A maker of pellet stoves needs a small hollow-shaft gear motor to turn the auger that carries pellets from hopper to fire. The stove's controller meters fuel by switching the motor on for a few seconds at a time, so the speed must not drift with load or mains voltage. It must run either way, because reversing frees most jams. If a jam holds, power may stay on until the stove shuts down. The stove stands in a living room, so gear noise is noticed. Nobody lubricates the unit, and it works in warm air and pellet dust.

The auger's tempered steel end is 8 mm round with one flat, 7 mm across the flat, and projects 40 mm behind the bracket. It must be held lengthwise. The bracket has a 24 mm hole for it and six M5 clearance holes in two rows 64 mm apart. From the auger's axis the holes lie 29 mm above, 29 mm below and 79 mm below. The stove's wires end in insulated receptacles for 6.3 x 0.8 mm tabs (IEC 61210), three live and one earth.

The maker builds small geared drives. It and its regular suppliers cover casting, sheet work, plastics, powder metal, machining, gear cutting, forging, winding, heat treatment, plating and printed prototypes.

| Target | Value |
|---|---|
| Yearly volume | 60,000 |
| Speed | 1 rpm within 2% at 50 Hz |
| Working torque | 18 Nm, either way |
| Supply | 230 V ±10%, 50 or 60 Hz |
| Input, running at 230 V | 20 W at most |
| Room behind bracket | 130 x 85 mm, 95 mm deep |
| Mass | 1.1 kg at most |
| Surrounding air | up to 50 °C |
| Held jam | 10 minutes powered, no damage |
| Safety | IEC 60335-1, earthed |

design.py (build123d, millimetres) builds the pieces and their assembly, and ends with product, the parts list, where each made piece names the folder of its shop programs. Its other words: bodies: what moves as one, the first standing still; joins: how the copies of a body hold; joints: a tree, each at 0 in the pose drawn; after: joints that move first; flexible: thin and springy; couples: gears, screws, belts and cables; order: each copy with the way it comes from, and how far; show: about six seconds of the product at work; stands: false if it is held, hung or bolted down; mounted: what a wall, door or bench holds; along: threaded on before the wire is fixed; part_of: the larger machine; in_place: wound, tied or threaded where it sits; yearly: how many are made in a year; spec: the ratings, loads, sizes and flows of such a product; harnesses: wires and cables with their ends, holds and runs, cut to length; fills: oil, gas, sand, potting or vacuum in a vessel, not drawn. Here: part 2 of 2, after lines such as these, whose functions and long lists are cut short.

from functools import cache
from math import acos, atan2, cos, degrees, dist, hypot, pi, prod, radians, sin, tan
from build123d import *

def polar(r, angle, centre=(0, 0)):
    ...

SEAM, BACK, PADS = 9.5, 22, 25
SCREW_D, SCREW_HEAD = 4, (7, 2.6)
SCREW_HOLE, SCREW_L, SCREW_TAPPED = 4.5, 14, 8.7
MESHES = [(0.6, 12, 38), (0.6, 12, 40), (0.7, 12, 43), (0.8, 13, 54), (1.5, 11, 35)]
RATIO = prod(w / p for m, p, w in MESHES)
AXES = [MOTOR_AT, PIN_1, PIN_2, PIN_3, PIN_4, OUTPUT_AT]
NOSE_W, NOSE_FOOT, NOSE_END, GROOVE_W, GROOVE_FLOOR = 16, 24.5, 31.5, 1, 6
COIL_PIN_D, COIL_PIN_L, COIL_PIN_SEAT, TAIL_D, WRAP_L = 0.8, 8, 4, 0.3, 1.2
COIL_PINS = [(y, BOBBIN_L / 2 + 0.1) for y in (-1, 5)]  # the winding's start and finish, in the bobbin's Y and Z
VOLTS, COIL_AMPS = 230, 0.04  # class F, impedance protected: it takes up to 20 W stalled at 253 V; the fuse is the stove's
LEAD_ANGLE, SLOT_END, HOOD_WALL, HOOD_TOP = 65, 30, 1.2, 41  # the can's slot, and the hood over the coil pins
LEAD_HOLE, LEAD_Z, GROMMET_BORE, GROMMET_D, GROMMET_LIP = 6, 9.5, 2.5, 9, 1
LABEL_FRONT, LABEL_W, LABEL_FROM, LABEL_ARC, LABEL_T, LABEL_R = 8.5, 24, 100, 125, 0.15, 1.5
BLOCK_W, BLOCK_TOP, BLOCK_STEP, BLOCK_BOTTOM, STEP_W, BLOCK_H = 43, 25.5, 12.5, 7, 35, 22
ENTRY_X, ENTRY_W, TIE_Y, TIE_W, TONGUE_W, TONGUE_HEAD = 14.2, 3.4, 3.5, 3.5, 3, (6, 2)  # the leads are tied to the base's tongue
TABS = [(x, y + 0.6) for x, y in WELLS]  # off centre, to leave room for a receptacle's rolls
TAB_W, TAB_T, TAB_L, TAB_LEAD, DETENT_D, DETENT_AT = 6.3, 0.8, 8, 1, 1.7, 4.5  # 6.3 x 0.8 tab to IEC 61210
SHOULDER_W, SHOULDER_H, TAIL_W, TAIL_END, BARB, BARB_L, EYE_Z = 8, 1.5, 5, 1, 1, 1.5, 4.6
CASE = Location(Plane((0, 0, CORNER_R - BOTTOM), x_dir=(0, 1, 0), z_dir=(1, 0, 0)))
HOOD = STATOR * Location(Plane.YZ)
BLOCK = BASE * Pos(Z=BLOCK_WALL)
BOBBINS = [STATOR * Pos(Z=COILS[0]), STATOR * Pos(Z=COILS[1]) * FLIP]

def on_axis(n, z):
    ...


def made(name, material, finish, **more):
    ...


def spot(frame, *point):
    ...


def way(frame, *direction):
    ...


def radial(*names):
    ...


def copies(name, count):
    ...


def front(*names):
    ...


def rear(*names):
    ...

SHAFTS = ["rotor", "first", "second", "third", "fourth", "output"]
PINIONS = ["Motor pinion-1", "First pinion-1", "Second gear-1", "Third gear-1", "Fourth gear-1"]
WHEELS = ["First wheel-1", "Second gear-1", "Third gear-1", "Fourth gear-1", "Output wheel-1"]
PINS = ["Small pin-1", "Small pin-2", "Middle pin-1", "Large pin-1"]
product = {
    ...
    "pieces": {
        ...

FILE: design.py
        **made("Rotor hub", "PA6-GF30", "black plastic"),
        **made("Magnet", "ceramic ferrite magnet", "dark grey"),
        **made("Label", "polyester film", "white plastic"),
        **made("Terminal block", "PA6-GF30 V0", "#0f6cbd plastic"),
        **made("Block base", "PA6-GF30 V0", "#0f6cbd plastic"),
        **made("Lead hood", "PA6-GF30 V0", "black plastic"),
        **made("Tab", "brass C260", "tin", set=True),
        **made("Earth tab", "brass C260", "tin"),
        "Small pin": {"bought": "hardened dowel pin ISO 8734 3x24", "material": "steel"},
        "Middle pin": {"bought": "hardened dowel pin ISO 8734 4x24", "material": "steel"},
        "Large pin": {"bought": "hardened dowel pin ISO 8734 6x24", "material": "steel"},
        "Dowel": {"bought": "ISO2338 3x12"},
        "Small shim": {"bought": "shim washer DIN 988 3x6x0.2", "material": "steel"},
        "Wheel shim": {"bought": "shim washer 3x8x0.2", "material": "steel"},
        "Middle shim": {"bought": "shim washer DIN 988 4x8x0.2", "material": "steel"},
        "Large shim": {"bought": "shim washer DIN 988 6x12x0.2", "material": "steel"},
        "Output shim": {"bought": "shim washer DIN 988 12x18x0.2", "material": "steel"},
        "Washer": {"bought": "small washer ISO 7092 M4", "material": "steel", "finish": "zinc steel"},
        "Lock washer": {"bought": "spring lock washer JIS B 1251 M4", "material": "steel", "finish": "zinc steel"},
        "Case screw": {"bought": "cross-recess pan head screw JIS B 1111 M4x14", "material": "steel", "finish": "zinc steel",
                       "threads": [{"male": True, "d": SCREW_D, "pitch": 0.7, "from": [0, 0, 0], "to": [0, 0, -SCREW_L]}]},
        "Small lock washer": {"bought": "spring lock washer JIS B 1251 M3", "material": "steel", "finish": "zinc steel"},
        "Motor screw": {"bought": "ISO7045 M3x10"},
        "Earth screw": {"bought": "ISO7045 M4x8"},
        "Block screw": {"bought": "ISO7045 M3x8"},
        "Set screw": {"bought": "ISO4026 M4x4"},
        "Wave washer": {"bought": "wave spring washer 42x51x0.5, three waves, free height 3 mm", "material": "spring steel", "flexible": True},
        "Coil pin": {"bought": "tinned bronze terminal pin 0.8 x 8", "material": "phosphor bronze", "finish": "tin"},
        "Grommet": {"bought": "rubber grommet 2.5 mm bore, for a 6 mm hole", "material": "rubber", "finish": "black rubber"},
        "Capacitor": {"bought": "boxed film motor capacitor 0.39 uF 500 V AC class S2, 22.5 mm pitch", "material": "PBT", "finish": "grey plastic", "grams": 5},
    },
    "bodies": {
        "frame": ["Housing-1"],
        "rotor": ["Rotor shaft-1", "Rotor hub-1", "Magnet-1", "Motor pinion-1"],
        "first": ["First pinion-1", "First wheel-1"],
        "second": ["Second gear-1"],
        "third": ["Third gear-1"],
        "fourth": ["Fourth gear-1"],
        "output": ["Hollow shaft-1", "Output wheel-1", "Set screw-1"],
    },
    "joins": [
        *[[pin, "Housing-1", "press"] for pin in PINS + copies("Dowel", 2)],
        ["Output bush-1", "Cover-1", "press"], ["Output bush-2", "Housing-1", "press"],
        ["Rotor bush-1", "Front plate-1", "press"], ["Rotor bush-2", "Can-1", "press"],
        ["First wheel-1", "First pinion-1", "press"], ["Motor pinion-1", "Rotor shaft-1", "press"],
        ["Rotor hub-1", "Rotor shaft-1", "overmould"], ["Rotor hub-1", "Magnet-1", "overmould"],
        ["Can-1", "Front plate-1", "stake"],  # the rim is rolled over the plate
        ["Coil-1", "Bobbin-1", "glue"], ["Coil-2", "Bobbin-2", "glue"],  # wound tight and varnished
        *[[f"{name}-{k // 2 + 1}", pin, how] for k, pin in enumerate(copies("Coil pin", 4)) for name, how in (("Bobbin", "overmould"), ("Coil", "solder"))],
        ["Label-1", "Can-1", "glue"],
        *[[name, "Terminal block-1", "stake"] for name in copies("Tab", 3)],
        ["Capacitor-1", "Terminal block-1", "glue"], ["Capacitor-1", "Tab-1", "solder"], ["Capacitor-1", "Tab-3", "solder"],
    ],
    "joints": [{"name": name, "type": "hinge", "on": "frame", "moves": name, "at": spot(CASE, *at, SEAM), "axis": [1, 0, 0]} for name, at in zip(SHAFTS, AXES)],
    "couples": [{"follows": SHAFTS[k + 1], "drive": SHAFTS[k], "ratio": -p / w, "between": [WHEELS[k], PINIONS[k]]} for k, (m, p, w) in enumerate(MESHES)],
    "order": [
        {"group": "rotor", "steps": [{"put": ["Rotor shaft-1"]}, rear("Magnet-1"), rear("Rotor hub-1")]},  # the hub is moulded in place
        *[{"group": f"coil {k}", "steps": [{"put": [f"Bobbin-{k}"]}, radial(f"Coil pin-{2 * k - 1}", f"Coil pin-{2 * k}"), {"put": [f"Coil-{k}"], "in_place": "wound"}]} for k in (1, 2)],  # the pins are moulded in
        {"group": "can", "steps": [{"put": ["Can-1"]}, front("Rotor bush-2")]},
        {"group": "hood", "steps": [{"put": ["Lead hood-1"]}, radial("Grommet-1")]},
        {"group": "motor", "steps": [
            {"put": ["Front plate-1"]},
            *map(rear, ["Rotor bush-1", "Spacer-1", "Yoke-1", "@coil 1", "Yoke-2", "Yoke-3", "@coil 2", "Yoke-4"]),
            radial("@hood"),
            *map(rear, ["Middle shim-3", "@rotor", "Spacer-2", "Wave washer-1", "Middle shim-4", "@can"]),
            front("Motor pinion-1")]},
        {"group": "first gear", "steps": [{"put": ["First pinion-1"]}, rear("First wheel-1")]},
        {"group": "output", "steps": [{"put": ["Hollow shaft-1"]}, rear("Output wheel-1")]},
        {"group": "cover", "steps": [{"put": ["Cover-1"]}, rear("Output bush-1")]},
        {"group": "block", "steps": [{"put": ["Terminal block-1"]}, rear(*copies("Tab", 3)), front("Capacitor-1")]},
        {"put": ["Housing-1"]},
        front("Output bush-2", *PINS, *copies("Dowel", 2)),
        rear("@motor"), front(*copies("Small lock washer", 3)), front(*copies("Motor screw", 3)),
        front("Wheel shim-1", "Small shim-3", "Middle shim-2", "Large shim-2", "Output shim-2"),
        *map(front, ["@output", "@first gear", "Third gear-1", "Second gear-1", "Fourth gear-1"]),
        front("Small shim-1", "Small shim-2", "Middle shim-1", "Large shim-1", "Output shim-1"),
        front("@cover"), front(*copies("Washer", 6)), front(*copies("Lock washer", 6)), front(*copies("Case screw", 6)),
        {"put": ["Set screw-1"], "from": way(on_axis(5, 0), 1, 0, 0), "travel": 5},
        rear("Block base-1"), rear("@block"), rear(*copies("Block screw", 2)),
        *map(rear, ["Earth tab-1", "Lock washer-7", "Earth screw-1"]),
        {"put": ["Label-1"], "from": [0, *polar(1, LABEL_FROM + LABEL_ARC / 2)], "travel": 40},
    ],
    "harnesses": [{
        "name": "Motor leads", "after": "Yoke-4",
        "ends": {
            **{f"pin{k + 1}": {"on": f"Coil pin-{k + 1}", "by": "solder", "at": spot(BOBBINS[k // 2] * Pos(NOSE_END + 2.5, *COIL_PINS[k % 2]), 0, 0, (-1) ** (k // 2 + 1) * COIL_PIN_D / 2), "out": [-1, 0, 0]} for k in range(4)},
            **{f"tab{k + 1}": {"on": f"Tab-{k + 1}", "by": "solder", "at": spot(BLOCK, x, y - TAB_T / 2, EYE_Z), "out": [0, 0.6, -0.8]} for k, (x, y) in enumerate(TABS)}},
        "holds": {
            "grip": {"by": "Grommet-1", "at": spot(HOOD, 0, LEAD_Z, HOOD_TOP - HOOD_WALL / 2), "along": way(HOOD, 0, 0, 1), "after": "@hood"},
            "tie": {"tie": "Block base-1", "at": spot(BLOCK, ENTRY_X, TIE_Y, ENTRY_W / 2), "along": [0, 0, 1], "after": "Block screw-1"},
            "fork": {"at": spot(BLOCK, ENTRY_X, BLOCK_STEP, ENTRY_W / 2), "along": [0, 0, 1]}},
        "runs": [
            *[[f"pin{k + 1}", length, "grip"] for k, length in enumerate((15, 16, 17, 18))],
            {"via": ["grip", 23, "tie", 9, "fork"], "cover": "sleeve"},
            *[["fork", length, f"tab{k + 1}"] for k, length in enumerate((31, 20, 12))]],
        "wires": [["L1", "pin2.1", "tab1.1", "AWG24 PTFE brown", COIL_AMPS], ["N", "pin1.1", "tab2.1", "AWG24 PTFE blue", COIL_AMPS],
                  ["N", "pin3.1", "tab2.1", "AWG24 PTFE blue", COIL_AMPS], ["L2", "pin4.1", "tab3.1", "AWG24 PTFE black", COIL_AMPS]]}],
    "show": [{"move": {"rotor": 360 * RATIO}, "seconds": 6, "steady": True}],
    "fills": [{"in": "Housing-1", "of": "lithium grease", "litres": 0.01}],
    "stands": False,
    "mounted": ["Cover-1"],
    "part_of": "pellet stove",
    "spec": {"volts": VOLTS, "watts": 14, "size": [83, 73, 117], "grams": 990,
             "mates": [["Cover-1", "M5"], ["Hollow shaft-1", "8 mm auger end with one flat"], ["Tab-2", "6.3 x 0.8 quick-connect tab"]],
             "work": [{"drive": "rotor", "by": "motor", "out": "output", "travel": 360 / RATIO, "newtons": 20000, "rated": 90}],  # the rotor's pull-out, hot and at 198 V
             "loads": [{"joint": "output", "newton_metres": 20}]},
}
